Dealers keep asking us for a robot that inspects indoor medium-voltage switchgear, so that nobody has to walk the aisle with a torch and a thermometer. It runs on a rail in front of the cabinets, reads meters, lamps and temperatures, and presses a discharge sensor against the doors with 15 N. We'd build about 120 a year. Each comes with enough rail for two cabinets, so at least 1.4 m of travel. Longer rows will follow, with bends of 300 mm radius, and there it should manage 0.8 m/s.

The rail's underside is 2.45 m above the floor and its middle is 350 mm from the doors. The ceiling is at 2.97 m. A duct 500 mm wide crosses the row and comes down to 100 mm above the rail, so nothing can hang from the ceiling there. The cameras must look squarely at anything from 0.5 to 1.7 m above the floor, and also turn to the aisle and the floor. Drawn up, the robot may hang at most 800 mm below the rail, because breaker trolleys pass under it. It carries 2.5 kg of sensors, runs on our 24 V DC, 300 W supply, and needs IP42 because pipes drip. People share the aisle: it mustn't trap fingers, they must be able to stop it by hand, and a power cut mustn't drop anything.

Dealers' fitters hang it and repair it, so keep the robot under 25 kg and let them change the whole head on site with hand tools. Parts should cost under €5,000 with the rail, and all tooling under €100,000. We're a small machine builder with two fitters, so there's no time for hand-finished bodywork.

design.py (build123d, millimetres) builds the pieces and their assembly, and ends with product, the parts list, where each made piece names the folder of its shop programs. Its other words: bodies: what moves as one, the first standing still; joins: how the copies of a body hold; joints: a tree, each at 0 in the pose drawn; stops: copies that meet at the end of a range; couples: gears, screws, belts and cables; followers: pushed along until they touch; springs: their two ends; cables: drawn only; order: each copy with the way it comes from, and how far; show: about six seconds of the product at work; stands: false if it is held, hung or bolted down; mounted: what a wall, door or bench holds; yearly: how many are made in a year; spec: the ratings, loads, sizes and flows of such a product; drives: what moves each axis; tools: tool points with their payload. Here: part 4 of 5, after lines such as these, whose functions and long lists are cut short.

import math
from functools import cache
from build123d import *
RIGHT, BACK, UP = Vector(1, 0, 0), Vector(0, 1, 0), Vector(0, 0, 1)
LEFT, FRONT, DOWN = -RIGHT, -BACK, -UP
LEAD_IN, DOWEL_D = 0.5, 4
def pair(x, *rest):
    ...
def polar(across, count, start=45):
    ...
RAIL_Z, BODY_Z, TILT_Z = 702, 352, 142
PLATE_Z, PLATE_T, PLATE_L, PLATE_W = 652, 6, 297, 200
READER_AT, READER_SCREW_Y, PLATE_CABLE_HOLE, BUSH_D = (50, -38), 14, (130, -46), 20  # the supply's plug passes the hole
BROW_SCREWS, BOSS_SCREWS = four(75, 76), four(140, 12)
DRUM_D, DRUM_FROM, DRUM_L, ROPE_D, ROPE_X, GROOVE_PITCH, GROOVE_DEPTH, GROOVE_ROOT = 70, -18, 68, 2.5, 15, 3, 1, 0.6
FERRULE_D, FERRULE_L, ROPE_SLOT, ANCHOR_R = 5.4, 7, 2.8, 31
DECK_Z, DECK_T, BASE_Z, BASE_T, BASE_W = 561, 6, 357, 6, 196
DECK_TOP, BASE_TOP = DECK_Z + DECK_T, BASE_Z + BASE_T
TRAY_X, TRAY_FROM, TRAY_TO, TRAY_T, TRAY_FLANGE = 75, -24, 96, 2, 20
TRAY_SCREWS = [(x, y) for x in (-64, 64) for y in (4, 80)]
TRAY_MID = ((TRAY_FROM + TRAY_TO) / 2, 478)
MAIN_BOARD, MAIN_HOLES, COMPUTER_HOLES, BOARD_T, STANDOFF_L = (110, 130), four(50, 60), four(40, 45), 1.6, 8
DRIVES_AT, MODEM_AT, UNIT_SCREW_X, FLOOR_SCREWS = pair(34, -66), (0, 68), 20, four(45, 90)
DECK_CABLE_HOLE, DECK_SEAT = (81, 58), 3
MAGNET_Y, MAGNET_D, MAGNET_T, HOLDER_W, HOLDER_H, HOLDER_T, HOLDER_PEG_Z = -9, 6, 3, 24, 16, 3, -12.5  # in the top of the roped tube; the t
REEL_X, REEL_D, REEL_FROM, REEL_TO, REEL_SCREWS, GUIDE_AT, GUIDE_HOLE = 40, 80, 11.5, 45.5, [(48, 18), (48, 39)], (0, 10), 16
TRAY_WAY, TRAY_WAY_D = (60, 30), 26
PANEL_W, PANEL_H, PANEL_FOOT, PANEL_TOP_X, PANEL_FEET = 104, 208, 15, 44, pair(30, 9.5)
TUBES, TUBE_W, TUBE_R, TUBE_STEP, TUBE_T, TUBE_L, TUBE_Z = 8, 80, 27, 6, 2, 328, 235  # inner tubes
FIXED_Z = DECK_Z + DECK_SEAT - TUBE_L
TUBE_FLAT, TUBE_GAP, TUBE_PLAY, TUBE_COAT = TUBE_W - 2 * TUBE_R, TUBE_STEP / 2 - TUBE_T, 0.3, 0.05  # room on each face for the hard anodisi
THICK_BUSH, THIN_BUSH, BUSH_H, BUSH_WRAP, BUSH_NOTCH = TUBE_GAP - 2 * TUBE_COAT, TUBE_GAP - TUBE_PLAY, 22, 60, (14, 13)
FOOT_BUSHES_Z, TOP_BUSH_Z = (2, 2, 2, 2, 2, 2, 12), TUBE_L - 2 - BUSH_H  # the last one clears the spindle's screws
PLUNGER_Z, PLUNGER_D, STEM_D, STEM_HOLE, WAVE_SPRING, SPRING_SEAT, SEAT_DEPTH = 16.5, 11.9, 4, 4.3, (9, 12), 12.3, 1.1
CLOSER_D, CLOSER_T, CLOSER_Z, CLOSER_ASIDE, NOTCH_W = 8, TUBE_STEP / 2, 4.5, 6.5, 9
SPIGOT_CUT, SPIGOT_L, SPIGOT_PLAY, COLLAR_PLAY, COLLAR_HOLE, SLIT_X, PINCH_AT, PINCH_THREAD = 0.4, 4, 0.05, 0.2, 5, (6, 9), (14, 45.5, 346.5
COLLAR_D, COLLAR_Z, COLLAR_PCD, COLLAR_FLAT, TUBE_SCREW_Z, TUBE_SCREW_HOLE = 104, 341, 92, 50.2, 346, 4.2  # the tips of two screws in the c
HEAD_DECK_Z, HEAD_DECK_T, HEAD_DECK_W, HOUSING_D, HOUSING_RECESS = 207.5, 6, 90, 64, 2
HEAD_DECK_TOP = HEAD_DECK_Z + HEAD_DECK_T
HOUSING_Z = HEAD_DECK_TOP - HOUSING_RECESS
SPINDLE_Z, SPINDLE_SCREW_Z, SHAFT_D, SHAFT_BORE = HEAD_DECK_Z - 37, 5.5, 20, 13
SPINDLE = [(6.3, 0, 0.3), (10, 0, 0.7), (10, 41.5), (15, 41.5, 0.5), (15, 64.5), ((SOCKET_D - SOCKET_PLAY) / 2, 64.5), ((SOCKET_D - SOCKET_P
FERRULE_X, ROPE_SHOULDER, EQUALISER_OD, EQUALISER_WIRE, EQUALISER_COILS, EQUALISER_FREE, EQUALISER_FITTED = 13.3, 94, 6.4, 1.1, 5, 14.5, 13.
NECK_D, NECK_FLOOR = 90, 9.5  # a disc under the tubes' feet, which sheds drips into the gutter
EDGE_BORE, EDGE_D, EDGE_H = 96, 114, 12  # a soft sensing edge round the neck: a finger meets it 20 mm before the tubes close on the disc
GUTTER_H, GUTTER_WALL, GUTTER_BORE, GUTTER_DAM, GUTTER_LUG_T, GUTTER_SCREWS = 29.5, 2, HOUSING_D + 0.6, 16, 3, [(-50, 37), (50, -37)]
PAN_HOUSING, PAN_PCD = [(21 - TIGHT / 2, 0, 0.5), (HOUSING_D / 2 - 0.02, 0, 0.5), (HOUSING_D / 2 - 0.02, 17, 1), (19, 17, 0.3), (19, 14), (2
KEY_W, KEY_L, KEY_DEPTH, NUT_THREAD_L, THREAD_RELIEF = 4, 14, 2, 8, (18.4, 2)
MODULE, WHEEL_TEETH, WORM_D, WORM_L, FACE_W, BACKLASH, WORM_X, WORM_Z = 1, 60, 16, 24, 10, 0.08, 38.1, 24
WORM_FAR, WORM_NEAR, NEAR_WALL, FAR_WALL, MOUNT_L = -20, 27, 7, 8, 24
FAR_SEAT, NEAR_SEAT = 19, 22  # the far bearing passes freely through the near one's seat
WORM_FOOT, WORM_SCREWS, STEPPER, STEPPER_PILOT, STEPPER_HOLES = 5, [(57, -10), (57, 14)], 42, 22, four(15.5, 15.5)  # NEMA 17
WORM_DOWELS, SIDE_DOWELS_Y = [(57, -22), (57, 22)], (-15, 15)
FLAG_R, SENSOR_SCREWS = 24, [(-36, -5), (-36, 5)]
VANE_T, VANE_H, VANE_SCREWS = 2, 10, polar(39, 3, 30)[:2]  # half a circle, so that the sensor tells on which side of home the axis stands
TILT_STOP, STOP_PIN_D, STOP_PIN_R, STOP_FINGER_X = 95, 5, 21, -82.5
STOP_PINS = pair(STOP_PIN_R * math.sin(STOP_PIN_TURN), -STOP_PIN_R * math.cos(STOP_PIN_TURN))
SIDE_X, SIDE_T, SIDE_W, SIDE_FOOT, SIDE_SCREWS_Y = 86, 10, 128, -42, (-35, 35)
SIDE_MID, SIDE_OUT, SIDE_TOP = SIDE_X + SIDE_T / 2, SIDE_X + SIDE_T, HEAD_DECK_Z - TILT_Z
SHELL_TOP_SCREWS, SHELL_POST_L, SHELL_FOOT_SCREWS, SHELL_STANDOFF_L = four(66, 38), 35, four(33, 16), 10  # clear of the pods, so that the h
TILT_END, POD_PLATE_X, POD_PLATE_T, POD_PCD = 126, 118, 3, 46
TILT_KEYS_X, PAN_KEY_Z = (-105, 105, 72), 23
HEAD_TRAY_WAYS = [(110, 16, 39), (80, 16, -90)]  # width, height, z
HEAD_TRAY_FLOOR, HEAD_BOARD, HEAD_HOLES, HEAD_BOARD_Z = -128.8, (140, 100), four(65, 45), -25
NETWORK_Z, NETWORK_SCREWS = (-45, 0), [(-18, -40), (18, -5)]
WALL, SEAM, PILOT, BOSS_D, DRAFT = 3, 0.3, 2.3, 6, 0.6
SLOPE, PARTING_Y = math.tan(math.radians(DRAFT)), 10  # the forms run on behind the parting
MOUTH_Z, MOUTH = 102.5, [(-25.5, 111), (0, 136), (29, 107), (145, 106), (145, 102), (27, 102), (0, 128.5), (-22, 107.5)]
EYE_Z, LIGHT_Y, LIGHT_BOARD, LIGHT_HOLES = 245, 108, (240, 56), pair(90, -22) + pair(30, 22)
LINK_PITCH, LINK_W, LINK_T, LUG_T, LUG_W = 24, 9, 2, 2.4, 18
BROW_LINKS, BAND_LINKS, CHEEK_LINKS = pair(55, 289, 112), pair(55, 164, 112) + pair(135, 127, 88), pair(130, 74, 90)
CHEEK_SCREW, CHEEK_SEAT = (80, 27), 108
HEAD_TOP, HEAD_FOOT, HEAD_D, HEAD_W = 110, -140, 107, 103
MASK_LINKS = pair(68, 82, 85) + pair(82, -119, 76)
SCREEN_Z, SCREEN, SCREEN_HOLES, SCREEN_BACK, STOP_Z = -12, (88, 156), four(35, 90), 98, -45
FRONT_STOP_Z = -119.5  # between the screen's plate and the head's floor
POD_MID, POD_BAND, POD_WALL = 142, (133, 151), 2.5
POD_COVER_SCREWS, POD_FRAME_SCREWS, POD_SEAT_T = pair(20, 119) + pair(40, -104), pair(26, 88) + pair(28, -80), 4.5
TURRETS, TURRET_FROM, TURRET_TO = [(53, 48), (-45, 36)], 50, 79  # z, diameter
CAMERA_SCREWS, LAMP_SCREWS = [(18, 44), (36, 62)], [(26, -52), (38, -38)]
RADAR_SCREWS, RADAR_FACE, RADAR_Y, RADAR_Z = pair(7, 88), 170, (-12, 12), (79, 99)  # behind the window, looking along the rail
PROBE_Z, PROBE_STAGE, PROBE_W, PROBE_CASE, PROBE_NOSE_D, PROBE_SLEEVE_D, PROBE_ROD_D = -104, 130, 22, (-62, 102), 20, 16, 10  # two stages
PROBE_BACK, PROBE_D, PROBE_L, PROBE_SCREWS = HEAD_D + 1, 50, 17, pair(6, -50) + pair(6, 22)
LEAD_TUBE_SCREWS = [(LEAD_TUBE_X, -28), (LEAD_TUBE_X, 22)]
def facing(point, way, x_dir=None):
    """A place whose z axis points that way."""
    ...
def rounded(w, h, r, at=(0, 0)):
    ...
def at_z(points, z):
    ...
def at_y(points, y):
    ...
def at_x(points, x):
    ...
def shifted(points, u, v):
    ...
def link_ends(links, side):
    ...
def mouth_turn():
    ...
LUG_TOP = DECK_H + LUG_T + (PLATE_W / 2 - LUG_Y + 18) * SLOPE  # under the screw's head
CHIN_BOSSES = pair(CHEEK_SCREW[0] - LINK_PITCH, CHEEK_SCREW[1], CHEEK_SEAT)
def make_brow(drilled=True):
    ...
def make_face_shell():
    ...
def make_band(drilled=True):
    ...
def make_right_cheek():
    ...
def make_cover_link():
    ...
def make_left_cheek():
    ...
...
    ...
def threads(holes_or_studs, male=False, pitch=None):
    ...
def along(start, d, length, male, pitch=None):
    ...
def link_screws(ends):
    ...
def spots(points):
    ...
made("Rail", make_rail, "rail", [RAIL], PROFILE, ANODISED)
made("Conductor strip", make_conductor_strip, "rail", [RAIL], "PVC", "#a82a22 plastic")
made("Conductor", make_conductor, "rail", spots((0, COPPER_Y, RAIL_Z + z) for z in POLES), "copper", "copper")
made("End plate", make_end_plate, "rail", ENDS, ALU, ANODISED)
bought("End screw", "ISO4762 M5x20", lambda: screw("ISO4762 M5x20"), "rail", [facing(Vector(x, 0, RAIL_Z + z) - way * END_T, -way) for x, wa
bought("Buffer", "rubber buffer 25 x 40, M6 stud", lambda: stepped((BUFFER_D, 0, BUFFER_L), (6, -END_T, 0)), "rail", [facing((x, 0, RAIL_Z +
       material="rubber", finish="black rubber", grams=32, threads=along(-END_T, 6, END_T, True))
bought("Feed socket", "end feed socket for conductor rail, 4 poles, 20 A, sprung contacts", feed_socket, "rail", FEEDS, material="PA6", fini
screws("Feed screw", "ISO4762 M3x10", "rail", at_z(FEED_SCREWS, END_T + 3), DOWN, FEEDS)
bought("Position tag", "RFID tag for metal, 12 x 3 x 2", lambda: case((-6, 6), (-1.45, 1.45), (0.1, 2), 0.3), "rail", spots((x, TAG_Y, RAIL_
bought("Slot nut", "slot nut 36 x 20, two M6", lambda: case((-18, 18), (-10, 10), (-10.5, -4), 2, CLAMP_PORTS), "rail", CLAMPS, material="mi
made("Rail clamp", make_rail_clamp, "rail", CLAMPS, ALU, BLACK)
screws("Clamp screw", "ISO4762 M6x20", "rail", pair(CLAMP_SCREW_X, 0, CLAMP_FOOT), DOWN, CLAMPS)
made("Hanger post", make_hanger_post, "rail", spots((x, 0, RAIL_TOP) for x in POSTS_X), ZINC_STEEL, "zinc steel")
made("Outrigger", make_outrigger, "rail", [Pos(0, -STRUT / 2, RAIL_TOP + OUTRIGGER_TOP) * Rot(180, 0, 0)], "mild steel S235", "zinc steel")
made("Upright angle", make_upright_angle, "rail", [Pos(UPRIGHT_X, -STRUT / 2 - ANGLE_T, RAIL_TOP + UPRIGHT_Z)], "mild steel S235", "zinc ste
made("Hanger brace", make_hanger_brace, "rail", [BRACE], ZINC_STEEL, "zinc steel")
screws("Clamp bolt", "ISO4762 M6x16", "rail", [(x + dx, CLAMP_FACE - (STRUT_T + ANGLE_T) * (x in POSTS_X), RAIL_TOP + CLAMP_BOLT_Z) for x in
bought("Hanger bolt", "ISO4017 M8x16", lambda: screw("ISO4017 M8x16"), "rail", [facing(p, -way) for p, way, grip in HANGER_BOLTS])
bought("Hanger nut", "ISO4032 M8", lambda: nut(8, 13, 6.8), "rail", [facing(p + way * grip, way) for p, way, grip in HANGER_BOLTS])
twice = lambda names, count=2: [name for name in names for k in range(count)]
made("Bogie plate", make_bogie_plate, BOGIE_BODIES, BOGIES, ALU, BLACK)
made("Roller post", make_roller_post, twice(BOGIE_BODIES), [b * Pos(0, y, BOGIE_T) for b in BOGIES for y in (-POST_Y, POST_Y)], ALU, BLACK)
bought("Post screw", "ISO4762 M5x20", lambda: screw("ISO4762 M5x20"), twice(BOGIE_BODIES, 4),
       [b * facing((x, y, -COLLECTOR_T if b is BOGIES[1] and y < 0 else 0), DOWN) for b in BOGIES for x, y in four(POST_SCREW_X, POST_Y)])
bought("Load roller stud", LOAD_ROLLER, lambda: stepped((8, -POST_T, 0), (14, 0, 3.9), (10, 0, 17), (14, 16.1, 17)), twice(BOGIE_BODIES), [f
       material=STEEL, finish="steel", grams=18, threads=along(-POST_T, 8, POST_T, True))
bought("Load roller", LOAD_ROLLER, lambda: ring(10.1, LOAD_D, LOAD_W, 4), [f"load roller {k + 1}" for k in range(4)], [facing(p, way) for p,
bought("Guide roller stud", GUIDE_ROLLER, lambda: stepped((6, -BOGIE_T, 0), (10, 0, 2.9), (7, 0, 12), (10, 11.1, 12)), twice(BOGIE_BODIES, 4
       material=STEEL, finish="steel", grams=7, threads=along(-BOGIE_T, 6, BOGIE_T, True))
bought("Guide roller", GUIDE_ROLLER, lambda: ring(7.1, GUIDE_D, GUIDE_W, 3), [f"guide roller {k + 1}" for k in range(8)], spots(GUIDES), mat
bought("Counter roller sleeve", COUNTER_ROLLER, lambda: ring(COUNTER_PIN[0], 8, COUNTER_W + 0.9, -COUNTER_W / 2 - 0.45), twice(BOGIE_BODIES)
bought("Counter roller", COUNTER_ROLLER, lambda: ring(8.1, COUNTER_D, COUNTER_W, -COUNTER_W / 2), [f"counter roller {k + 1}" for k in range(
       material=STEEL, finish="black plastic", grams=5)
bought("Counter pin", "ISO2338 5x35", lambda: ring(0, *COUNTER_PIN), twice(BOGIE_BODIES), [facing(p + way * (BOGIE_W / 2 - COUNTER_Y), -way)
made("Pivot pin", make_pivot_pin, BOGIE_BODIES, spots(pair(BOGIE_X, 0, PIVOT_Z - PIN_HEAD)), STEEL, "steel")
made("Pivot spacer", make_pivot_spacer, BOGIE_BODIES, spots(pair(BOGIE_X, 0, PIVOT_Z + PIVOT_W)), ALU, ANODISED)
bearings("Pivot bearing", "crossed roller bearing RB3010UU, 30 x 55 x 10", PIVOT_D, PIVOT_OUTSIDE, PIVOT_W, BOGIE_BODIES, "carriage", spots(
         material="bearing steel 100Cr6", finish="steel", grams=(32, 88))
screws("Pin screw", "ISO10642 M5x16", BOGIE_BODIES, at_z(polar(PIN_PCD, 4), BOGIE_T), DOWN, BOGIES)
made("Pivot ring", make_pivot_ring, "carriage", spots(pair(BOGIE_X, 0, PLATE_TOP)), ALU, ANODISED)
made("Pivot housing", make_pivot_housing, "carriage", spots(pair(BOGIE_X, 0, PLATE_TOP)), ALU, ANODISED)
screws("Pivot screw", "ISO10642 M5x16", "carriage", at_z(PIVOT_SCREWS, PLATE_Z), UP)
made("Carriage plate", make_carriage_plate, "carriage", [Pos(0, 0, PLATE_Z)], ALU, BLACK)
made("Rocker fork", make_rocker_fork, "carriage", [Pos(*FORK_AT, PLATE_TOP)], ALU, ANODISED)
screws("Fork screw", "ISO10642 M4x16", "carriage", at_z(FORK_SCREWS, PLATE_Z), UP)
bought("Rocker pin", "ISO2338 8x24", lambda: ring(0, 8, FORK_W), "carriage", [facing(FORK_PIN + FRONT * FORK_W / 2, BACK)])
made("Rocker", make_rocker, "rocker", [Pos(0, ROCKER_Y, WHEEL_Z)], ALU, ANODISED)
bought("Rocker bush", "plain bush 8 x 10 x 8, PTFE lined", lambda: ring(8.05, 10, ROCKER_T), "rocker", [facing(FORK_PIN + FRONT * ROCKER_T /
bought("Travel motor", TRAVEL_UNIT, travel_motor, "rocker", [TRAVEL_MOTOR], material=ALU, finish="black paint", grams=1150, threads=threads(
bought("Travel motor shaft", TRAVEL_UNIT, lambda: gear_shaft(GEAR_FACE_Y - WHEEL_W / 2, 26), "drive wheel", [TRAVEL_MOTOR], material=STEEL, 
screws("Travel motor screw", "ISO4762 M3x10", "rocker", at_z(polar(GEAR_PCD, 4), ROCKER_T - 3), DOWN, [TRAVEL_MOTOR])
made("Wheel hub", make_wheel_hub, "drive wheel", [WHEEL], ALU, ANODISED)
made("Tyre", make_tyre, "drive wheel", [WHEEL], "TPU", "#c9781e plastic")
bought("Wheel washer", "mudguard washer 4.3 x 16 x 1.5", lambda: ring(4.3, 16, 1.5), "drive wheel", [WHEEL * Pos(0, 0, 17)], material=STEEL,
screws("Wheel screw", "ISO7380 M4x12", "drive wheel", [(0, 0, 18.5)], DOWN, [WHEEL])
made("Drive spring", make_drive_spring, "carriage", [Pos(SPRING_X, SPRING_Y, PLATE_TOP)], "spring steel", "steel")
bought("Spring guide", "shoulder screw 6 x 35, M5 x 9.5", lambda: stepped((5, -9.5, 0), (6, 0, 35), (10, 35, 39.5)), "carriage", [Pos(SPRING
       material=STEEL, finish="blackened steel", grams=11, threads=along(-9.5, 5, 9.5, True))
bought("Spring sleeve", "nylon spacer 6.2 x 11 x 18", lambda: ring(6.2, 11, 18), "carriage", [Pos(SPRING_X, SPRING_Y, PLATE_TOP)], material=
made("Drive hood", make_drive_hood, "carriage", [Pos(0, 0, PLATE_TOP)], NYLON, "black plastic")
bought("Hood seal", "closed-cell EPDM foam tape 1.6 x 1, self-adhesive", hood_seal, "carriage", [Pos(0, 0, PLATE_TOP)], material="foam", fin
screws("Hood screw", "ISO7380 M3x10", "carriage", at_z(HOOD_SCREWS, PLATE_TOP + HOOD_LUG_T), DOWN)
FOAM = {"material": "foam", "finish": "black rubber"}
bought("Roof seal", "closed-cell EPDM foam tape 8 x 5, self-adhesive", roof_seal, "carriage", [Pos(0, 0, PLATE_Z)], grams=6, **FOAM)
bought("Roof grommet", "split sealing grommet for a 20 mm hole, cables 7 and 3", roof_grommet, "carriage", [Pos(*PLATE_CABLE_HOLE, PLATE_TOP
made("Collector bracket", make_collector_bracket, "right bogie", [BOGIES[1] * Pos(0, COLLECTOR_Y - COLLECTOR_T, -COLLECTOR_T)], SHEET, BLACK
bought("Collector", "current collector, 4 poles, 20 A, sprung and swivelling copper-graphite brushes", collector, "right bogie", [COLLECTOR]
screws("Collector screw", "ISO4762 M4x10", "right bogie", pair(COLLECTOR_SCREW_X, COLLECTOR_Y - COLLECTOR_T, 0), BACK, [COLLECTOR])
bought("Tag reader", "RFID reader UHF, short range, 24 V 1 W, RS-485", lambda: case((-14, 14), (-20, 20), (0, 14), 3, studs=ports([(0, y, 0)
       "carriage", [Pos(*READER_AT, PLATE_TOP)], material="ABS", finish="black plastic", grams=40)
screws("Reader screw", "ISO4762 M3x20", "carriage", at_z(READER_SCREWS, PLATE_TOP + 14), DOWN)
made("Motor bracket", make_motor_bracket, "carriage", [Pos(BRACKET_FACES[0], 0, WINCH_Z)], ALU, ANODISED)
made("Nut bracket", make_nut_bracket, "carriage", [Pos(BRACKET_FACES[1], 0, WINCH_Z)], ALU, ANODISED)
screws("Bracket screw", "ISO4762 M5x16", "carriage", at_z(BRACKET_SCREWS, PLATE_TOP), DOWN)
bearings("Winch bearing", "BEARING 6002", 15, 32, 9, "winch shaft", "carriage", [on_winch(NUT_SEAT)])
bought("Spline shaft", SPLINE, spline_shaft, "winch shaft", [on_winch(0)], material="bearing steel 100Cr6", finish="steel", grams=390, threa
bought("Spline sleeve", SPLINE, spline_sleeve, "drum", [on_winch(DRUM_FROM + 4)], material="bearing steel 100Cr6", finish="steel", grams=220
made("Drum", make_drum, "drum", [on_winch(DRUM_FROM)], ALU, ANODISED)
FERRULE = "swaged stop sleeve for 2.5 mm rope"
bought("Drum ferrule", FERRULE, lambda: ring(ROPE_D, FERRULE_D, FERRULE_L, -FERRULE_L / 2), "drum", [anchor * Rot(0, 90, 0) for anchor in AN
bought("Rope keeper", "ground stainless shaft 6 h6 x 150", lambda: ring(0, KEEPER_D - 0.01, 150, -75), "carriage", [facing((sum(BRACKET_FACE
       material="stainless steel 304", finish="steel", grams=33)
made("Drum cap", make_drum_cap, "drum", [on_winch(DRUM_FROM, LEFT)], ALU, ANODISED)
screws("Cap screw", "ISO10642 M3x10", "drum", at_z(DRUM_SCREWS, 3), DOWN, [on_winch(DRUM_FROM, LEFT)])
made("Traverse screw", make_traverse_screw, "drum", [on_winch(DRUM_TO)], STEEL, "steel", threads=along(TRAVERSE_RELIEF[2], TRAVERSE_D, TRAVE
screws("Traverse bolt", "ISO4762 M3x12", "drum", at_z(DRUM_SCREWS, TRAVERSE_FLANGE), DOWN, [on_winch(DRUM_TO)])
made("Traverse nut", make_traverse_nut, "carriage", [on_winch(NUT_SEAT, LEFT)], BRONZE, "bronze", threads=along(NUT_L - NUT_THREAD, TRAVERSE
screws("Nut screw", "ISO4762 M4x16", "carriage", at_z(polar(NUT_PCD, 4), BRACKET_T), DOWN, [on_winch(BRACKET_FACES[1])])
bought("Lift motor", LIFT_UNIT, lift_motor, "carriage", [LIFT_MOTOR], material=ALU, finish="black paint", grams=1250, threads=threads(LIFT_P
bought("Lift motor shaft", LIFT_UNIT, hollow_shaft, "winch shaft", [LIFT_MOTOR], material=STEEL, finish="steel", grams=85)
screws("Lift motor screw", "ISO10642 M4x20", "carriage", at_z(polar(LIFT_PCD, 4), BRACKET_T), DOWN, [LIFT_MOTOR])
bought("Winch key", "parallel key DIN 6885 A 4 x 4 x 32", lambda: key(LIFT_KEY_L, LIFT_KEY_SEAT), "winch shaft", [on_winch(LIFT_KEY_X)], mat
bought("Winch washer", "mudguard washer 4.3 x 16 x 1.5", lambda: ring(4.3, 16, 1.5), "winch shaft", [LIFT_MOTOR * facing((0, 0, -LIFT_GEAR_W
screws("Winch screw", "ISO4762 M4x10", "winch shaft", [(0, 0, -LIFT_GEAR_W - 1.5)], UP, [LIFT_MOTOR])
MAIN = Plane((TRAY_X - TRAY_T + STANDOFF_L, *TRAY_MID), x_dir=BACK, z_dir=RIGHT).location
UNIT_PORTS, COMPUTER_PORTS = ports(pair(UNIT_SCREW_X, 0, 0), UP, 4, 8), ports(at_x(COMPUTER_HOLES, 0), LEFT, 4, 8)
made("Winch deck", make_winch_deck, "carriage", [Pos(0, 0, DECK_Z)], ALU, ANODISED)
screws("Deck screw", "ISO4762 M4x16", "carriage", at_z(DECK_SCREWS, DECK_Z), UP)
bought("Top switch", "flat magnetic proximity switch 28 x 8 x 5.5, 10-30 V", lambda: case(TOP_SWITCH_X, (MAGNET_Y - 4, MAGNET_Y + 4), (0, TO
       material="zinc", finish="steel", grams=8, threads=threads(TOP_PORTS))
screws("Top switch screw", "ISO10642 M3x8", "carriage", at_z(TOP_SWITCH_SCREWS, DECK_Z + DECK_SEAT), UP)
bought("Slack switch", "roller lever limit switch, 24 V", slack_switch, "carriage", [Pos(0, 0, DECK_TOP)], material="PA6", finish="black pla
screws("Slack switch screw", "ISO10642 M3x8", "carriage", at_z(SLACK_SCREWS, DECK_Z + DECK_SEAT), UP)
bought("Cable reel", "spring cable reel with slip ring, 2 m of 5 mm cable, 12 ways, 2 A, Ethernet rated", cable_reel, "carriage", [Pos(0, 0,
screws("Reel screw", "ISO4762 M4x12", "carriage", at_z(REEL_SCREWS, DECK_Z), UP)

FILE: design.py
bought("Cable guide", "split acetal guide bush for a 16 mm hole", lambda: stepped((GUIDE_HOLE, DECK_SEAT - DECK_T, 0), (GUIDE_HOLE + 2, 0, 1.5), (-7, -DECK_T, 1.5)), "carriage", [Pos(*GUIDE_AT, DECK_TOP)],
       material=ACETAL, finish="black plastic", grams=1)
bought("Cable bush", "open bush for a 20 mm hole", lambda: cable_bush(BUSH_D, DECK_T), "carriage", [Pos(*DECK_CABLE_HOLE, DECK_TOP)], material="rubber", finish="black rubber", grams=1)
bought("Tray bush", "open bush for a 26 mm hole", lambda: cable_bush(TRAY_WAY_D, 4), "carriage", [facing((side * TRAY_X, TRAY_WAY[0], BASE_TOP + TRAY_WAY[1]), RIGHT * side) for side in (1, -1)],
       material="rubber", finish="black rubber", grams=1)
made("Rear panel", make_rear_panel, "carriage", [Pos(0, TRAY_TO + TRAY_T, BASE_TOP) * TURN], SHEET, ANODISED)
screws("Panel foot screw", "ISO7380 M4x6", "carriage", at_z(PANEL_SCREWS, BASE_TOP + TRAY_T), DOWN)
screws("Panel top screw", "ISO7380 M3x8", "carriage", pair(PANEL_TOP_X, TRAY_TO + TRAY_T, DECK_Z + DECK_T / 2), FRONT)
made("Board tray", make_board_tray, "carriage", [Pos(TRAY_X, 0, BASE_TOP)], SHEET, ANODISED)
made("Computer tray", make_computer_tray, "carriage", [Pos(-TRAY_X, 0, BASE_TOP)], SHEET, ANODISED)
TRAY_NUTS = [facing((x, y, z), way) for side in (1, -1) for z, way in ((BASE_TOP + TRAY_T, UP), (DECK_Z - TRAY_T, DOWN)) for x, y in TRAY_SCREWS if x * side > 0]
bought("Tray nut", "CLINCH M4", lambda: stepped((5.4, -0.9, 0), (7.9, 0, 2), (-4, -1, 2)), "carriage", TRAY_NUTS)
screws("Tray top screw", "ISO4762 M4x12", "carriage", at_z(TRAY_SCREWS, DECK_TOP), DOWN)
made("Base plate", make_base_plate, "carriage", [Pos(0, 0, BASE_Z)], ALU, ANODISED)
screws("Tray foot screw", "ISO10642 M4x12", "carriage", at_z(TRAY_SCREWS, BASE_Z), UP)
bought("Main stand-off", "STANDOFF M3x8", lambda: ring(3, 4.2, STANDOFF_L), "carriage", [MAIN * Pos(x, y, -STANDOFF_L) for x, y in MAIN_HOLES])
made("Main board", make_main_board, "carriage", [MAIN], "FR4", "green")
screws("Main board screw", "ISO7380 M3x6", "carriage", at_z(MAIN_HOLES, BOARD_T), DOWN, [MAIN])

bought("Computer", "fanless computer 9-36 V 15 W, Ethernet and serial ports", lambda: case((-36, 0), (-48, 48), (-58, 58), 3, COMPUTER_PORTS), "carriage", [Pos(-TRAY_X, *TRAY_MID)],
       material=ALU, finish="black paint", grams=800, threads=threads(COMPUTER_PORTS))
screws("Computer screw", "ISO7380 M4x8", "carriage", at_x(shifted(COMPUTER_HOLES, *TRAY_MID), TRAY_T - TRAY_X), LEFT)
bought("Servo drive", "servo drive 24 V 5 A, peak set to 7.5 A, separate logic supply, RS-485, one input, brake output", lambda: case((-30, 30), (-14, 14), (0, 96), 2, UNIT_PORTS), "carriage", spots(at_z(DRIVES_AT, BASE_TOP)),
       material=ALU, finish="black paint", grams=230, threads=threads(UNIT_PORTS))
bought("Modem", "carrier modem with Ethernet switch, 24 V 4 W, 100 Mbit/s", lambda: case((-45, 45), (-14, 14), (0, 80), 2, UNIT_PORTS), "carriage", [Pos(*MODEM_AT, BASE_TOP)],
       material=ALU, finish="grey paint", grams=240, threads=threads(UNIT_PORTS))
screws("Unit screw", "ISO10642 M4x12", "carriage", at_z(UNIT_SCREWS, BASE_Z), UP)

# Telescope
STAGES = ["carriage", *[f"stage {k}" for k in range(1, TUBES - 1)], "mast"]
tube_foot = lambda k: TUBE_Z if k else FIXED_Z
for k, body in enumerate(STAGES):
    made(f"Tube {TUBE_W - k * TUBE_STEP}", lambda k=k: make_tube(k), body, [Pos(0, 0, tube_foot(k))], PROFILE, "#101014 anodised")

# What is fixed to a tube's wall: the tube, and a place whose z axis points into the wall
in_wall = lambda k, p, way, hand: (k, facing(p + UP * tube_foot(k) - way * TUBE_T * (hand > 0), way * hand, UP))
PADS = [in_wall(k, wall_plane(k, way, z).origin, way, hand) for k in range(TUBES) for z, hand in pad_rows(k) for way in STOP_WALLS]
BUSH_PEGS = [in_wall(k, p, way, hand) for k in range(TUBES) for z, hand in bush_rows(k) for way in BUSH_WALLS for p in bush_pegs(k, way, z)]
# What stands on its outside: the z axis points away from it
SPRUNG, CLOSERS = ([(k, Pos(0, 0, TUBE_Z) * plane.location) for k in range(TUBES) for plane in planes(k)] for planes in (plunger_planes, closer_planes))


def on_tubes(fittings, rise=0):
    return [STAGES[k] for k, place in fittings], [place * Pos(0, 0, rise) for k, place in fittings]


def bush_name(k, thick):
    return f"{'Thick' if thick else 'Thin'} bush {TUBE_W - k * TUBE_STEP}"


for k in range(1, TUBES):  # the first copy lies round tube k's top, the second in the foot of the tube outside it
    top, foot = Pos(0, 0, TUBE_Z + TOP_BUSH_Z), Pos(0, 0, tube_foot(k - 1) + FOOT_BUSHES_Z[k - 1])
    for thickness, places in ((THICK_BUSH, [top, foot * TURN]), (THIN_BUSH, [top * TURN, foot * Pos(0, THICK_BUSH - THIN_BUSH, 0)])):
        made(bush_name(k, thickness == THICK_BUSH), lambda k=k, t=thickness: make_half_bush(k, t), [STAGES[k], STAGES[k - 1]], places, ACETAL, "black plastic")
made("Bush peg", make_bush_peg, *on_tubes(BUSH_PEGS), ACETAL, "black plastic")
made("Glide pad", make_glide_pad, *on_tubes(PADS), ACETAL, "black plastic")
made("Plunger", make_plunger, *on_tubes(SPRUNG, TUBE_PLAY), ACETAL, "black plastic")
bought("Pad spring", "wave spring 9 x 12, three turns, free height 4.3, 30 N at 1.4", lambda: ring(*WAVE_SPRING, SEAT_DEPTH + TUBE_PLAY), *on_tubes(SPRUNG, -SEAT_DEPTH),
       material="stainless spring steel 301", finish="steel", grams=0.3)
made("Closing stop", make_closing_stop, *on_tubes(CLOSERS), ALU, ANODISED)
bought("Closing stop screw", "ISO10642 M3x5", lambda: screw("ISO10642 M3x5"), *on_tubes(CLOSERS, CLOSER_T))
made("Magnet holder", make_magnet_holder, "mast", [Pos(0, 0, TUBE_Z + TUBE_L)], NYLON, "black plastic")
bought("Top magnet", "MAGNET 6x3", lambda: ring(0, MAGNET_D, MAGNET_T), "mast", [Pos(0, MAGNET_Y, TUBE_Z + TUBE_L - MAGNET_T)])
made("Neck collar", make_neck_collar, "carriage", [Pos(0, 0, COLLAR_Z)], ALU, BLACK)
screws("Collar screw", "ISO4762 M4x22", "carriage", at_z(COLLAR_SCREWS, COLLAR_Z), UP, finish="blackened steel")
screws("Pinch screw", "ISO4762 M4x16", "carriage", [PINCH_AT], LEFT, finish="blackened steel")
bought("Tube screw", "ISO7380 M4x12", lambda: screw("ISO7380 M4x12"), "carriage", [facing((side * COLLAR_FLAT, 0, TUBE_SCREW_Z), RIGHT * side) for side in (-1, 1)], finish="blackened steel")

# Pan and tilt
SPINDLE_AT, SHAFT = Pos(0, 0, SPINDLE_Z), Plane((0, 0, TILT_Z), x_dir=FRONT, z_dir=RIGHT).location
DRIVES, HEAD = [PAN_FRAME, TILT_FRAME], Pos(0, 0, TILT_Z)
WORM_AXIS = facing((WORM_X, 0, WORM_Z), BACK)
WORMS, WORM_BODIES = [frame * WORM_AXIS for frame in DRIVES], ["pan worm", "tilt worm"]
WHEELS = [frame * TURN for frame in DRIVES]
STEPPER_Y, STEPPER_PORTS = WORM_NEAR + NEAR_WALL + MOUNT_L, ports(at_z(STEPPER_HOLES, 0), UP, 3, 4.5)
STEPPER_UNIT = "stepper motor NEMA 17, 40 long, short shaft, 0.45 N m, 1.5 A"
made("Pan spindle", make_pan_spindle, "mast", [SPINDLE_AT], STEEL, "steel", threads=along(0, SHAFT_D, NUT_THREAD_L, True, 1))
bought("Spindle screw", "ISO7380 M4x10", lambda: screw("ISO7380 M4x10"), "mast", [wall_plane(TUBES - 1, way, TUBE_Z + SPINDLE_SCREW_Z).location for way in BUSH_WALLS])
bought("Rope ferrule", FERRULE, lambda: ring(ROPE_D, FERRULE_D, FERRULE_L, -FERRULE_L), "mast", spots(pair(FERRULE_X, 0, SPINDLE_Z + ROPE_SEAT)), material="copper", finish="copper", grams=1)
made("Rope spring", make_rope_spring, "mast", spots(pair(FERRULE_X, 0, SPINDLE_Z + ROPE_SEAT)), "spring steel", "steel")
HEAD_PLUG_L = 36
bought("Head plug", "circular plug and socket, 12 ways, screw-locked, with cable grip", lambda: stepped((2 * SPINDLE[0][0] - 0.1, -10, 0), (15, 0, HEAD_PLUG_L - 10), (10, HEAD_PLUG_L - 10, HEAD_PLUG_L)), "mast",
       [Pos(0, 0, SPINDLE_Z + SPINDLE_TOP)], material="brass", finish="steel", grams=22)
made("Neck plate", make_neck_plate, "mast", [Pos(0, 0, TUBE_Z - NECK_FLOOR)], ALU, BLACK)
SLIP_RING = "capsule slip ring 12.5 mm, 12 ways, 2 A, Ethernet rated"
bought("Slip ring", SLIP_RING, lambda: stepped((12.5, 8, 32), (-5.1, 8, 26)), "mast", [SPINDLE_AT], material="PA6", finish="black plastic", grams=10)
bought("Slip ring rotor", SLIP_RING, lambda: ring(0, 5, 23.9, 2), "head", [SPINDLE_AT], material="PA6", finish="black plastic", grams=3)
bearings("Pan bearing", "ball bearing 6806-2RS, 30 x 42 x 7", 30, 42, 7, "mast", "head", [Pos(0, 0, HOUSING_Z + z) for z in (7, 0)], material="bearing steel 100Cr6", finish="steel", grams=(13, 13))
made("Pan housing", make_pan_housing, "head", [Pos(0, 0, HOUSING_Z)], ALU, ANODISED)
made("Head deck", make_head_deck, "head", [Pos(0, 0, HEAD_DECK_Z)], ALU, ANODISED)
screws("Housing screw", "ISO4762 M4x12", "head", at_z(polar(PAN_PCD, 4), HEAD_DECK_Z), UP)
made("Neck gutter", make_neck_gutter, "head", [Pos(0, 0, HEAD_DECK_TOP)], NYLON, BLACK)
screws("Gutter screw", "ISO7380 M3x8", "head", at_z(GUTTER_SCREWS, HEAD_DECK_TOP + GUTTER_LUG_T), DOWN)
bought("Neck edge", "pressure-sensitive edge 9 x 12, joined to a ring, normally closed, 24 V 0.5 A", lambda: ring(EDGE_BORE, EDGE_D, EDGE_H), "head", [Pos(0, 0, HEAD_DECK_TOP + GUTTER_H)],
       material="rubber EPDM", finish="black rubber", grams=28)
made("Pan spacer", make_pan_spacer, "mast", [Pos(0, 0, HEAD_DECK_Z)], ALU, ANODISED)
made("Worm wheel", make_worm_wheel, ["mast", "pods"], WHEELS, BRONZE, "bronze")
VANES = [wheel * Pos(0, 0, WORM_Z - FACE_W / 2) for wheel in WHEELS]
made("Home vane", make_home_vane, ["mast", "pods"], VANES, NYLON, "black plastic")
screws("Vane screw", "ISO7380 M3x8", ["mast", "pods"], at_z(VANE_SCREWS, -VANE_T), UP, VANES)
bought("Key", "parallel key DIN 6885 A 4 x 4 x 14", key, ["mast", "pods", "pods", "pods"], [SPINDLE_AT * Pos(0, 0, PAN_KEY_Z), *[SHAFT * Pos(0, 0, x) for x in TILT_KEYS_X]], material=STEEL, finish="steel", grams=2)
bought("Locknut", "locknut KM4, M20 x 1", locknut, ["mast", "pods", "pods"], [PAN_FRAME * Pos(0, 0, WORM_Z + FACE_W / 2), *[facing((side * POD_PLATE_X, 0, TILT_Z), RIGHT * side) for side in (-1, 1)]],
       material=STEEL, finish="steel", grams=19, threads=along(0, SHAFT_D, 6, False, 1))
made("Worm bracket", make_worm_bracket, "head", [frame * Pos(WORM_X, 0, 0) for frame in DRIVES], ALU, ANODISED)
screws("Worm bracket screw", "ISO4762 M4x10", "head", at_z(WORM_SCREWS, WORM_FOOT), DOWN, DRIVES)
bought("Worm bracket dowel", "ISO2338 4x10", lambda: ring(0, DOWEL_D, 10), "head", [frame * Pos(x, y, WORM_FOOT - 10) for frame in DRIVES for x, y in WORM_DOWELS])
made("Worm", make_worm, WORM_BODIES, WORMS, "alloy steel 42CrMo4", "steel")  # it runs in gear grease; the balanced head and pods ask about 0.2 N m of the wheel
bearings("Worm bearing", "BEARING 698", 8, FAR_SEAT, 6, WORM_BODIES, "head", [worm * Pos(0, 0, WORM_FAR - 6) for worm in WORMS])
bearings("Near worm bearing", "BEARING 608", 8, NEAR_SEAT, NEAR_WALL, WORM_BODIES, "head", [worm * Pos(0, 0, WORM_NEAR) for worm in WORMS])
bought("Coupling", "Oldham coupling 16 x 18, bores 6 and 5", coupling, WORM_BODIES, WORMS, material=ALU, finish=ANODISED, grams=8, threads=threads(ports([(r, 0, z) for r, z in COUPLING_SEATS], RIGHT, 3, 5)))
bought("Coupling screw", "ISO4026 M3x5", lambda: screw("ISO4026 M3x5"), twice(WORM_BODIES), [worm * facing((r + 5, 0, z), RIGHT) for worm in WORMS for r, z in COUPLING_SEATS])
made("Motor mount", make_motor_mount, "head", [worm * Pos(0, 0, STEPPER_Y - MOUNT_L) for worm in WORMS], ALU, ANODISED)
bought("Stepper", STEPPER_UNIT, lambda: case((-21, 21), (-21, 21), (0, 40), 5, STEPPER_PORTS, ports([(0, 0, 0)], DOWN, STEPPER_PILOT, 2) + ports([(0, 0, -2)], UP, -5.1, 28)),
       "head", [worm * Pos(0, 0, STEPPER_Y) for worm in WORMS], material=STEEL, finish="black paint", grams=275, threads=threads(STEPPER_PORTS))
bought("Stepper shaft", STEPPER_UNIT, lambda: ring(0, 5, 38.4, -12.5), WORM_BODIES, [worm * Pos(0, 0, STEPPER_Y) for worm in WORMS], material=STEEL, finish="steel", grams=6)
screws("Stepper screw", "ISO4762 M3x35", "head", at_z(STEPPER_HOLES, WORM_NEAR), UP, WORMS)
bought("Home sensor", "slotted optical switch 5 V, 5 mm slot", home_sensor, "head", DRIVES, material="PC", finish="black plastic", grams=3)
screws("Sensor screw", "ISO7380 M3x8", "head", at_z(SENSOR_SCREWS, 3), DOWN, DRIVES)
made("Head side", make_head_side, "head", [HEAD * turn * Pos(SIDE_X, 0, 0) for turn in (TURN, Location())], ALU, ANODISED)
screws("Side screw", "ISO4762 M4x12", "head", at_z(SIDE_SCREWS, HEAD_DECK_TOP), DOWN)
bought("Side dowel", "ISO2338 4x10", lambda: ring(0, DOWEL_D, 10), "head", spots(at_z(SIDE_DOWELS, HEAD_DECK_Z - 5)))
bought("Tilt stop pin", "ISO2338 5x16", lambda: ring(0, STOP_PIN_D, 16), "head", [HEAD * facing(p, RIGHT) for p in at_x(STOP_PINS, 1 - SIDE_OUT)])
made("Tilt shaft", make_tilt_shaft, "pods", [SHAFT], STEEL, "steel", threads=along(-TILT_END, SHAFT_D, NUT_THREAD_L, True, 1) + along(POD_PLATE_X, SHAFT_D, NUT_THREAD_L, True, 1))
bought("Tilt stop finger", "ISO2338 5x18", lambda: ring(0, STOP_PIN_D, 18), "pods", [SHAFT * facing((0, SHAFT_BORE / 2 + 0.25, STOP_FINGER_X), BACK)])
bought("Shaft grommet", "edge grommet strip", lambda: edging(cable_window(), "X", -12.5, -SHAFT_BORE / 2), "pods", [SHAFT], material="rubber", finish="black rubber", grams=1)
bearings("Tilt bearing", "BEARING 6804", 20, 32, 7, "pods", "head", [SHAFT * Pos(0, 0, x) for x in (-SIDE_X - 7, SIDE_X)])

# Head
HEAD_PCB = HEAD * facing((0, HEAD_TRAY_Y + TRAY_T - STANDOFF_L, HEAD_BOARD_Z), FRONT)
DOWN_PORTS = ports(at_z(DOWN_SENSOR_SCREWS, 0), DOWN, 3, 6)
made("Head tray", make_head_tray, "head", [HEAD], SHEET, ANODISED)
for name, (w, h, z) in zip(("Upper tray grommet", "Lower tray grommet"), HEAD_TRAY_WAYS):
    bought(name, "edge grommet strip", lambda w=w, h=h: edging(rounded(w, h, 6), "Y", -1, TRAY_T + 1), "head", [HEAD * Pos(0, HEAD_TRAY_Y, z)], material="rubber", finish="black rubber", grams=1)
screws("Head tray screw", "ISO7380 M4x10", "head", at_y(HEAD_TRAY_HOLES, HEAD_TRAY_Y), BACK, [HEAD])
bought("Head stand-off", "STANDOFF M3x8", lambda: ring(3, 4.2, STANDOFF_L), "head", [HEAD_PCB * Pos(x, y, -STANDOFF_L) for x, y in HEAD_HOLES])
made("Head board", make_head_board, "head", [HEAD_PCB], "FR4", "green")
screws("Head board screw", "ISO7380 M3x6", "head", at_z(HEAD_HOLES, BOARD_T), DOWN, [HEAD_PCB])
bought("Floor sensor", "ultrasonic distance sensor 5 V, flanged", lambda: case((-25, 25), (-15, 15), (-6, 0), 5, DOWN_PORTS, ports([(0, 0, -6)], DOWN, 28, 6)), "head", [HEAD * Pos(0, 0, HEAD_TRAY_FLOOR)],
       material="ABS", finish="black plastic", grams=30, threads=threads(DOWN_PORTS))
screws("Floor sensor screw", "ISO7380 M3x6", "head", at_z(DOWN_SENSOR_SCREWS, HEAD_TRAY_FLOOR + TRAY_T), DOWN, [HEAD])
NETWORK_PORTS = ports(at_y(NETWORK_SCREWS, 0), BACK, 3, 6)
bought("Network switch", "Ethernet switch, three ports, 100 Mbit/s, 12 V 1 W", lambda: case((-23, 23), (0, 12), NETWORK_Z, 1, NETWORK_PORTS), "head", [HEAD * Pos(0, HEAD_TRAY_Y + TRAY_T, 0)],
       material=ALU, finish="black paint", grams=35, threads=threads(NETWORK_PORTS))
screws("Network screw", "ISO7380 M3x6", "head", at_y(NETWORK_SCREWS, HEAD_TRAY_Y), BACK, [HEAD])
PROBE, PROBE_UNIT = HEAD * facing((0, 0, PROBE_Z), BACK), "telescopic lead screw actuator 24 V, two stages, 260 stroke, 50 N, end switches and potentiometer"
STAGES_FROM = PROBE_CASE[0] + 8
bought("Probe actuator", PROBE_UNIT, probe_actuator, "head", [HEAD], material=ALU, finish="black paint", grams=170, threads=threads(PROBE_PORTS))
bought("Probe sleeve", PROBE_UNIT, lambda: stepped((PROBE_SLEEVE_D, STAGES_FROM, HEAD_D), (-PROBE_ROD_D - 0.1, STAGES_FROM + 3, HEAD_D)), "probe sleeve", [PROBE], material=ALU, finish="steel", grams=40)
bought("Probe rod", PROBE_UNIT, lambda: stepped((PROBE_ROD_D, STAGES_FROM + 4, PROBE_BACK), (5, PROBE_BACK, PROBE_BACK + 8)), "probe", [PROBE], material=ALU, finish="steel", grams=25, threads=along(PROBE_BACK, 5, 8, True))
screws("Actuator screw", "ISO7380 M3x8", "head", at_z(PROBE_SCREWS, HEAD_TRAY_FLOOR), UP, [HEAD])
bought("Discharge sensor", "transient earth voltage sensor 50 mm, 12 V, with its own peak detector, RS-485, plug-in coiled lead; its sprung face opens a contact at 15 N", lambda: stepped((PROBE_D, 0, PROBE_L), (-5, 0, 10)),
       "probe", [PROBE * Pos(0, 0, PROBE_BACK)], material="ABS", finish="black plastic", grams=55, threads=along(0, 5, 10, False))
made("Lead tube", make_lead_tube, "head", [HEAD], NYLON, "black plastic")
screws("Lead tube screw", "TAPPING 2.9x9.5", "head", at_z(LEAD_TUBE_SCREWS, HEAD_TRAY_FLOOR), UP, [HEAD])
HEAD_HALVES = [HEAD, HEAD * TURN]
made("Head shell", make_head_shell, "head", HEAD_HALVES, MOULDED, PEWTER)
made("Screen mask", make_screen_mask, "head", HEAD_HALVES[:1], NYLON, BLACK)
made("Rear mask", make_rear_mask, "head", HEAD_HALVES[1:], NYLON, BLACK)
SEAM_SEAL = "closed-cell foam tape 3 x 0.45, self-adhesive"
bought("Mask seal", SEAM_SEAL, mask_seal, "head", HEAD_HALVES, grams=0.4, **FOAM)
bought("Shell seal", SEAM_SEAL, shell_seal, "head", HEAD_HALVES, grams=0.1, **FOAM)
screws("Mask screw", "TAPPING 2.9x9.5", "head", link_screws(link_ends(MASK_LINKS, -1) + link_ends(MASK_LINKS, 1)), FRONT, HEAD_HALVES)
bought("Screen", "7 inch touch screen, serial, 12 V 3 W", screen, "head", [HEAD * Pos(0, 0, SCREEN_Z)], material="glass", finish="#2a5f68 plastic", grams=230)
screws("Screen screw", "TAPPING 2.9x6.5", "head", at_y(shifted(SCREEN_HOLES, 0, SCREEN_Z), 1 - SCREEN_BACK), FRONT, [HEAD])
STOP_BUTTONS, STOP_UNIT = [HEAD * facing((0, HEAD_D, STOP_Z), BACK), HEAD * facing((0, -HEAD_D, FRONT_STOP_Z), FRONT)], "emergency stop button 22 mm, 24 V 3 A, two break contacts"
bought("Stop button", STOP_UNIT, lambda: stepped((22, -32, 0), (28, 0, 5), (18, 5, 10), (32, 10, 18)), "head", STOP_BUTTONS, material="PA6", finish="#c0281e plastic", grams=35, threads=along(-14, 22, 14, True, 1))
bought("Stop button nut", "ring nut M22 x 1", lambda: ring(22, 29, 5, -WALL - 5), "head", STOP_BUTTONS, material="PA6", finish="black plastic", grams=3, threads=along(-WALL - 5, 22, 5, False, 1))
SHELL_POST_PORTS = along(-HEAD_DECK_T, 4, HEAD_DECK_T, True) + along(SHELL_POST_L - 9, 4, 9, False)
bought("Shell post", "hexagon stand-off M4 x 35, male and female", shell_post, "head", spots(at_z(SHELL_TOP_SCREWS, HEAD_DECK_TOP)), material="brass", finish="steel", grams=11, threads=SHELL_POST_PORTS)
bought("Shell stand-off", "STANDOFF M4x10", lambda: ring(4, 7.1, SHELL_STANDOFF_L), "head", [HEAD * facing(p, DOWN) for p in at_z(SHELL_FOOT_SCREWS, HEAD_TRAY_FLOOR + TRAY_T)])
SHELL_SCREWS = [HEAD * facing((x, y, z - way.Z * (abs(y) - 3.8) * SLOPE), way) for points, z, way in ((SHELL_TOP_SCREWS, HEAD_TOP, UP), (SHELL_FOOT_SCREWS, HEAD_FOOT, DOWN)) for x, y in points]
bought("Shell screw", "ISO7380 M4x10", lambda: screw("ISO7380 M4x10"), "head", SHELL_SCREWS, finish="blackened steel")

# Pods: the left one first
POD_SIDES, POD_SEAT = (-1, 1), POD_PLATE_X + POD_PLATE_T


def pod_screws(name, what, points, x, way, sides=POD_SIDES, **facts):
    bought(name, what, lambda: screw(what), "pods", [HEAD * facing((side * x, y, z), -way * side) for side in sides for y, z in points], **facts)


def pod_ports(points, side):
    return ports(at_x(points, side * POD_SEAT), RIGHT * side, 3, 6)


def optics(side, across, ys, zs, turret, d, fixings):
    """A housing on the pod's plate, with its barrel just behind one of the turrets."""
    z = TURRETS[turret][0]
    return case(tuple(sorted((side * POD_SEAT, side * (POD_MID + across)))), ys, zs, 2, pod_ports(fixings, side), ports([(side * POD_MID, ys[1], z)], BACK, d, TURRET_FROM - 1 - ys[1]))


made("Pod hub", make_pod_hub, "pods", [Plane((side * (SIDE_X + 7), 0, TILT_Z), x_dir=FRONT, z_dir=RIGHT * side).location for side in POD_SIDES], ALU, ANODISED)
made("Pod plate", make_pod_plate, "pods", [HEAD * Pos(x, 0, 0) for x in (-POD_SEAT, POD_PLATE_X)], SHEET, ANODISED)
pod_screws("Hub screw", "ISO7380 M4x8", polar(POD_PCD, 4), POD_SEAT, LEFT)
for side, parts in (("Left", (make_left_pod_shell, make_left_pod_band, make_left_pod_cover)), ("Right", (make_right_pod_shell, make_right_pod_band, make_right_pod_cover))):
    for layer, make, finish in zip(("shell", "band", "cover"), parts, (PEWTER, BLACK, PEWTER)):
        made(f"{side} pod {layer}", make, "pods", [HEAD], NYLON, finish)
made("Pod window", make_pod_window, "pods", [HEAD * TURN, HEAD], "resin", "#2b2629 plastic")
pod_screws("Pod frame screw", "TAPPING 2.9x13", POD_FRAME_SCREWS, POD_SEAT + POD_SEAT_T, LEFT)
pod_screws("Pod cover screw", "TAPPING 2.9x9.5", POD_COVER_SCREWS, POD_BAND[1] + 2, LEFT, finish="blackened steel")
for name, what, side, across, ys, zs, turret, d, fixings, grams in [
        ("Zoom camera", "zoom camera block 1080p, 12 V 4 W, Ethernet", -1, 20, (-36, 42), (30, 76), 0, 36, CAMERA_SCREWS, 260),
        ("Fill lamp", "LED fill lamp 12 V 3 W", -1, 13, (20, 44), (-58, -32), 1, 24, LAMP_SCREWS, 45),
        ("Thermal camera", "thermal camera 160 x 120, 12 V 2 W, Ethernet", 1, 16, (12, 42), (37, 69), 0, 26, CAMERA_SCREWS, 110),
        ("Microphone", "ultrasonic discharge microphone 12 V, 40 kHz, with its own detector, RS-485", 1, 13, (20, 44), (-58, -32), 1, 20, LAMP_SCREWS, 35)]:
    bought(name, what, lambda a=(side, across, ys, zs, turret, d, fixings): optics(*a), "pods", [HEAD], material=ALU, finish="black paint", grams=grams, threads=threads(pod_ports(fixings, side)))
bought("Side sensor", "radar obstacle sensor 60 GHz, 12 V 0.6 W, 2 m over 100 x 80 degrees, output high while clear", lambda: case((POD_SEAT, RADAR_FACE), RADAR_Y, RADAR_Z, 2, pod_ports(RADAR_SCREWS, 1)),
       "pods", [HEAD * TURN, HEAD], material="ABS", finish="black plastic", grams=25, threads=threads(pod_ports(RADAR_SCREWS, 1)))
pod_screws("Optics screw", "ISO7380 M3x8", CAMERA_SCREWS + LAMP_SCREWS + RADAR_SCREWS, POD_PLATE_X, RIGHT)
for name, what, side, turret, material, finish in [("Camera glass", "window glass 43 x 2, coated", -1, 0, "glass", "clear"), ("Lamp glass", "window glass 31 x 2", -1, 1, "glass", "clear"),
                                                    ("Thermal window", "germanium window 43 x 2", 1, 0, "glass", "#3a3340 plastic"), ("Microphone mesh", "sintered acoustic mesh 31 x 2", 1, 1, "stainless steel 304", "steel")]:
    z, d = TURRETS[turret]
    bought(name, what, lambda d=d: ring(0, d - 5, 2), "pods", [HEAD * facing((side * POD_MID, TURRET_TO - 2.5, z), BACK)], material=material, finish=finish, grams=8)

# Body covers
BODY = Pos(0, 0, BODY_Z)
COVERS = [BODY, BODY * TURN]
LIGHTS = [cover * facing((0, BOARD_T - LIGHT_Y, z), FRONT) for cover in COVERS for z in (EYE_Z, MOUTH_Z)]
made("Brow", make_brow, "carriage", COVERS, MOULDED, BLACK)
made("Face shell", make_face_shell, "carriage", COVERS, MOULDED, SILVER)
made("Band", make_band, "carriage", COVERS, MOULDED, BLACK)
made("Left cheek", make_left_cheek, "carriage", COVERS, MOULDED, SILVER)
made("Right cheek", make_right_cheek, "carriage", COVERS, MOULDED, SILVER)
made("Left eye", make_left_eye, "carriage", COVERS, "resin", BLUE)
made("Right eye", make_right_eye, "carriage", COVERS, "resin", BLUE)
made("Mouth light", make_mouth_light, "carriage", [cover * turn for cover in COVERS for turn in (Location(), mouth_turn())], "resin", BLUE)
SEAM_LINKS = BROW_LINKS + BAND_LINKS + CHEEK_LINKS
BODY_LINKS = [facing((x, -y, z), BACK, UP) for x, z, y in SEAM_LINKS] + [facing(p, BACK) for p in pair(CHEEK_SCREW[0] - LINK_PITCH / 2, -CHEEK_SEAT, CHEEK_SCREW[1])]
LINK_SCREWS = link_screws(link_ends(SEAM_LINKS, -1) + link_ends(SEAM_LINKS, 1) + CHIN_BOSSES)
made("Cover link", make_cover_link, ["carriage"] * 2 * len(BODY_LINKS) + ["head"] * 2 * len(MASK_LINKS),
     [cover * link for cover in COVERS for link in BODY_LINKS] + [half * facing((x, -y, z), BACK, UP) for half in HEAD_HALVES for x, z, y in MASK_LINKS], SHEET, ANODISED)
screws("Link screw", "TAPPING 2.9x9.5", "carriage", LINK_SCREWS, FRONT, COVERS)
screws("Cheek screw", "ISO7380 M3x10", "carriage", pair(CHEEK_SCREW[0], -CHEEK_SEAT - WALL, CHEEK_SCREW[1]), BACK, COVERS, finish="blackened steel")
bought("Cheek nut", "ISO4032 M3", lambda: nut(3, 5.5, 2.4), "carriage", [cover * facing(p, BACK) for cover in COVERS for p in pair(CHEEK_SCREW[0], LINK_T - CHEEK_SEAT, CHEEK_SCREW[1])])
made("Light board", make_light_board, "carriage", LIGHTS, "FR4", "white")
screws("Light screw", "TAPPING 2.9x9.5", "carriage", at_z(LIGHT_HOLES, 0), UP, LIGHTS)
screws("Brow screw", "ISO4762 M4x8", "carriage", at_z(BROW_SCREWS, BODY_Z + LUG_TOP), DOWN)
screws("Floor screw", "ISO7380 M4x8", "carriage", at_z(FLOOR_SCREWS, BASE_Z - WALL - 12 * SLOPE), UP, finish="blackened steel")
made("Side boss", make_side_boss, "carriage", COVERS, NYLON, BLACK)
bought("Boss seal", "closed-cell EPDM foam tape 8 x 1.2, self-adhesive", boss_seal, "carriage", COVERS, grams=0.1, **FOAM)
bought("Obstacle sensor", "ultrasonic obstacle sensor 24 V 0.5 W, 2 m", obstacle_sensor, "carriage", [cover * boss_eye() for cover in COVERS], material="ABS", finish="#34343c plastic", grams=25)
screws("Boss screw", "ISO4762 M4x12", "carriage", at_z(BOSS_SCREWS, PLATE_Z - 6), UP)

def placed(name):
    make, places, bodies = LAYOUT[name]
    shape = make()
    return [place * shape for place in places]


if __name__ == "__main__":
    assembly = Compound(children=[
        *placed("Rail"),  # Rail
        *placed("Conductor strip"),  # Conductor strip
        *placed("Conductor"),  # Conductor
        *placed("End plate"),  # End plate
        *placed("End screw"),  # End screw
        *placed("Buffer"),  # Buffer
        *placed("Feed socket"),  # Feed socket
        *placed("Feed screw"),  # Feed screw
        *placed("Position tag"),  # Position tag
        *placed("Slot nut"),  # Slot nut
        *placed("Rail clamp"),  # Rail clamp
        *placed("Clamp screw"),  # Clamp screw
        *placed("Hanger post"),  # Hanger post
        *placed("Outrigger"),  # Outrigger
        *placed("Upright angle"),  # Upright angle
        *placed("Hanger brace"),  # Hanger brace
        *placed("Clamp bolt"),  # Clamp bolt
        *placed("Hanger bolt"),  # Hanger bolt
        *placed("Hanger nut"),  # Hanger nut
        *placed("Bogie plate"),  # Bogie plate
        *placed("Roller post"),  # Roller post
        *placed("Post screw"),  # Post screw
        *placed("Load roller stud"),  # Load roller stud
        *placed("Load roller"),  # Load roller
        *placed("Guide roller stud"),  # Guide roller stud
        *placed("Guide roller"),  # Guide roller
        *placed("Counter roller sleeve"),  # Counter roller sleeve
        *placed("Counter roller"),  # Counter roller
        *placed("Counter pin"),  # Counter pin
        *placed("Pivot pin"),  # Pivot pin
        *placed("Pivot spacer"),  # Pivot spacer
        *placed("Pivot bearing inner"),  # Pivot bearing inner
        *placed("Pivot bearing outer"),  # Pivot bearing outer
        *placed("Pin screw"),  # Pin screw
        *placed("Pivot ring"),  # Pivot ring
        *placed("Pivot housing"),  # Pivot housing
        *placed("Pivot screw"),  # Pivot screw
        *placed("Carriage plate"),  # Carriage plate
        *placed("Rocker fork"),  # Rocker fork
        *placed("Fork screw"),  # Fork screw
        *placed("Rocker pin"),  # Rocker pin
        *placed("Rocker"),  # Rocker
        *placed("Rocker bush"),  # Rocker bush
        *placed("Travel motor"),  # Travel motor
        *placed("Travel motor shaft"),  # Travel motor shaft
        *placed("Travel motor screw"),  # Travel motor screw
        *placed("Wheel hub"),  # Wheel hub
        *placed("Tyre"),  # Tyre
        *placed("Wheel washer"),  # Wheel washer
        *placed("Wheel screw"),  # Wheel screw
        *placed("Drive spring"),  # Drive spring
        *placed("Spring guide"),  # Spring guide
        *placed("Spring sleeve"),  # Spring sleeve
        *placed("Drive hood"),  # Drive hood
        *placed("Hood seal"),  # Hood seal
        *placed("Hood screw"),  # Hood screw
        *placed("Roof seal"),  # Roof seal
        *placed("Roof grommet"),  # Roof grommet
        *placed("Collector bracket"),  # Collector bracket
        *placed("Collector"),  # Collector
        *placed("Collector screw"),  # Collector screw
        *placed("Tag reader"),  # Tag reader
        *placed("Reader screw"),  # Reader screw
        *placed("Motor bracket"),  # Motor bracket
        *placed("Nut bracket"),  # Nut bracket
        *placed("Bracket screw"),  # Bracket screw
        *placed("Winch bearing inner"),  # Winch bearing inner
        *placed("Winch bearing outer"),  # Winch bearing outer
        *placed("Spline shaft"),  # Spline shaft
        *placed("Spline sleeve"),  # Spline sleeve
        *placed("Drum"),  # Drum
        *placed("Drum ferrule"),  # Drum ferrule
        *placed("Rope keeper"),  # Rope keeper
        *placed("Drum cap"),  # Drum cap
        *placed("Cap screw"),  # Cap screw
        *placed("Traverse screw"),  # Traverse screw
        *placed("Traverse bolt"),  # Traverse bolt
        *placed("Traverse nut"),  # Traverse nut
        *placed("Nut screw"),  # Nut screw
        *placed("Lift motor"),  # Lift motor
        *placed("Lift motor shaft"),  # Lift motor shaft
        *placed("Lift motor screw"),  # Lift motor screw
        *placed("Winch key"),  # Winch key
        *placed("Winch washer"),  # Winch washer
        *placed("Winch screw"),  # Winch screw
        *placed("Winch deck"),  # Winch deck
        *placed("Deck screw"),  # Deck screw
        *placed("Top switch"),  # Top switch
        *placed("Top switch screw"),  # Top switch screw
        *placed("Slack switch"),  # Slack switch
        *placed("Slack switch screw"),  # Slack switch screw
        *placed("Cable reel"),  # Cable reel
        *placed("Reel screw"),  # Reel screw
        *placed("Cable guide"),  # Cable guide
        *placed("Cable bush"),  # Cable bush
        *placed("Tray bush"),  # Tray bush
        *placed("Rear panel"),  # Rear panel
        *placed("Panel foot screw"),  # Panel foot screw
        *placed("Panel top screw"),  # Panel top screw
        *placed("Board tray"),  # Board tray
        *placed("Computer tray"),  # Computer tray
        *placed("Tray nut"),  # Tray nut
        *placed("Tray top screw"),  # Tray top screw
        *placed("Base plate"),  # Base plate
        *placed("Tray foot screw"),  # Tray foot screw
        *placed("Main stand-off"),  # Main stand-off
        *placed("Main board"),  # Main board
        *placed("Main board screw"),  # Main board screw
        *placed("Computer"),  # Computer
        *placed("Computer screw"),  # Computer screw
        *placed("Servo drive"),  # Servo drive
        *placed("Modem"),  # Modem
        *placed("Unit screw"),  # Unit screw
        *placed("Tube 80"),  # Tube 80
        *placed("Tube 74"),  # Tube 74
        *placed("Tube 68"),  # Tube 68
        *placed("Tube 62"),  # Tube 62
        *placed("Tube 56"),  # Tube 56
        *placed("Tube 50"),  # Tube 50
        *placed("Tube 44"),  # Tube 44
        *placed("Tube 38"),  # Tube 38
        *placed("Thick bush 74"),  # Thick bush 74
        *placed("Thin bush 74"),  # Thin bush 74
        *placed("Thick bush 68"),  # Thick bush 68
        *placed("Thin bush 68"),  # Thin bush 68
        *placed("Thick bush 62"),  # Thick bush 62
        *placed("Thin bush 62"),  # Thin bush 62
        *placed("Thick bush 56"),  # Thick bush 56
        *placed("Thin bush 56"),  # Thin bush 56
        *placed("Thick bush 50"),  # Thick bush 50
        *placed("Thin bush 50"),  # Thin bush 50
        *placed("Thick bush 44"),  # Thick bush 44
        *placed("Thin bush 44"),  # Thin bush 44
        *placed("Thick bush 38"),  # Thick bush 38
        *placed("Thin bush 38"),  # Thin bush 38
        *placed("Bush peg"),  # Bush peg
        *placed("Glide pad"),  # Glide pad
        *placed("Plunger"),  # Plunger
        *placed("Pad spring"),  # Pad spring
        *placed("Closing stop"),  # Closing stop
        *placed("Closing stop screw"),  # Closing stop screw
        *placed("Magnet holder"),  # Magnet holder
        *placed("Top magnet"),  # Top magnet
        *placed("Neck collar"),  # Neck collar
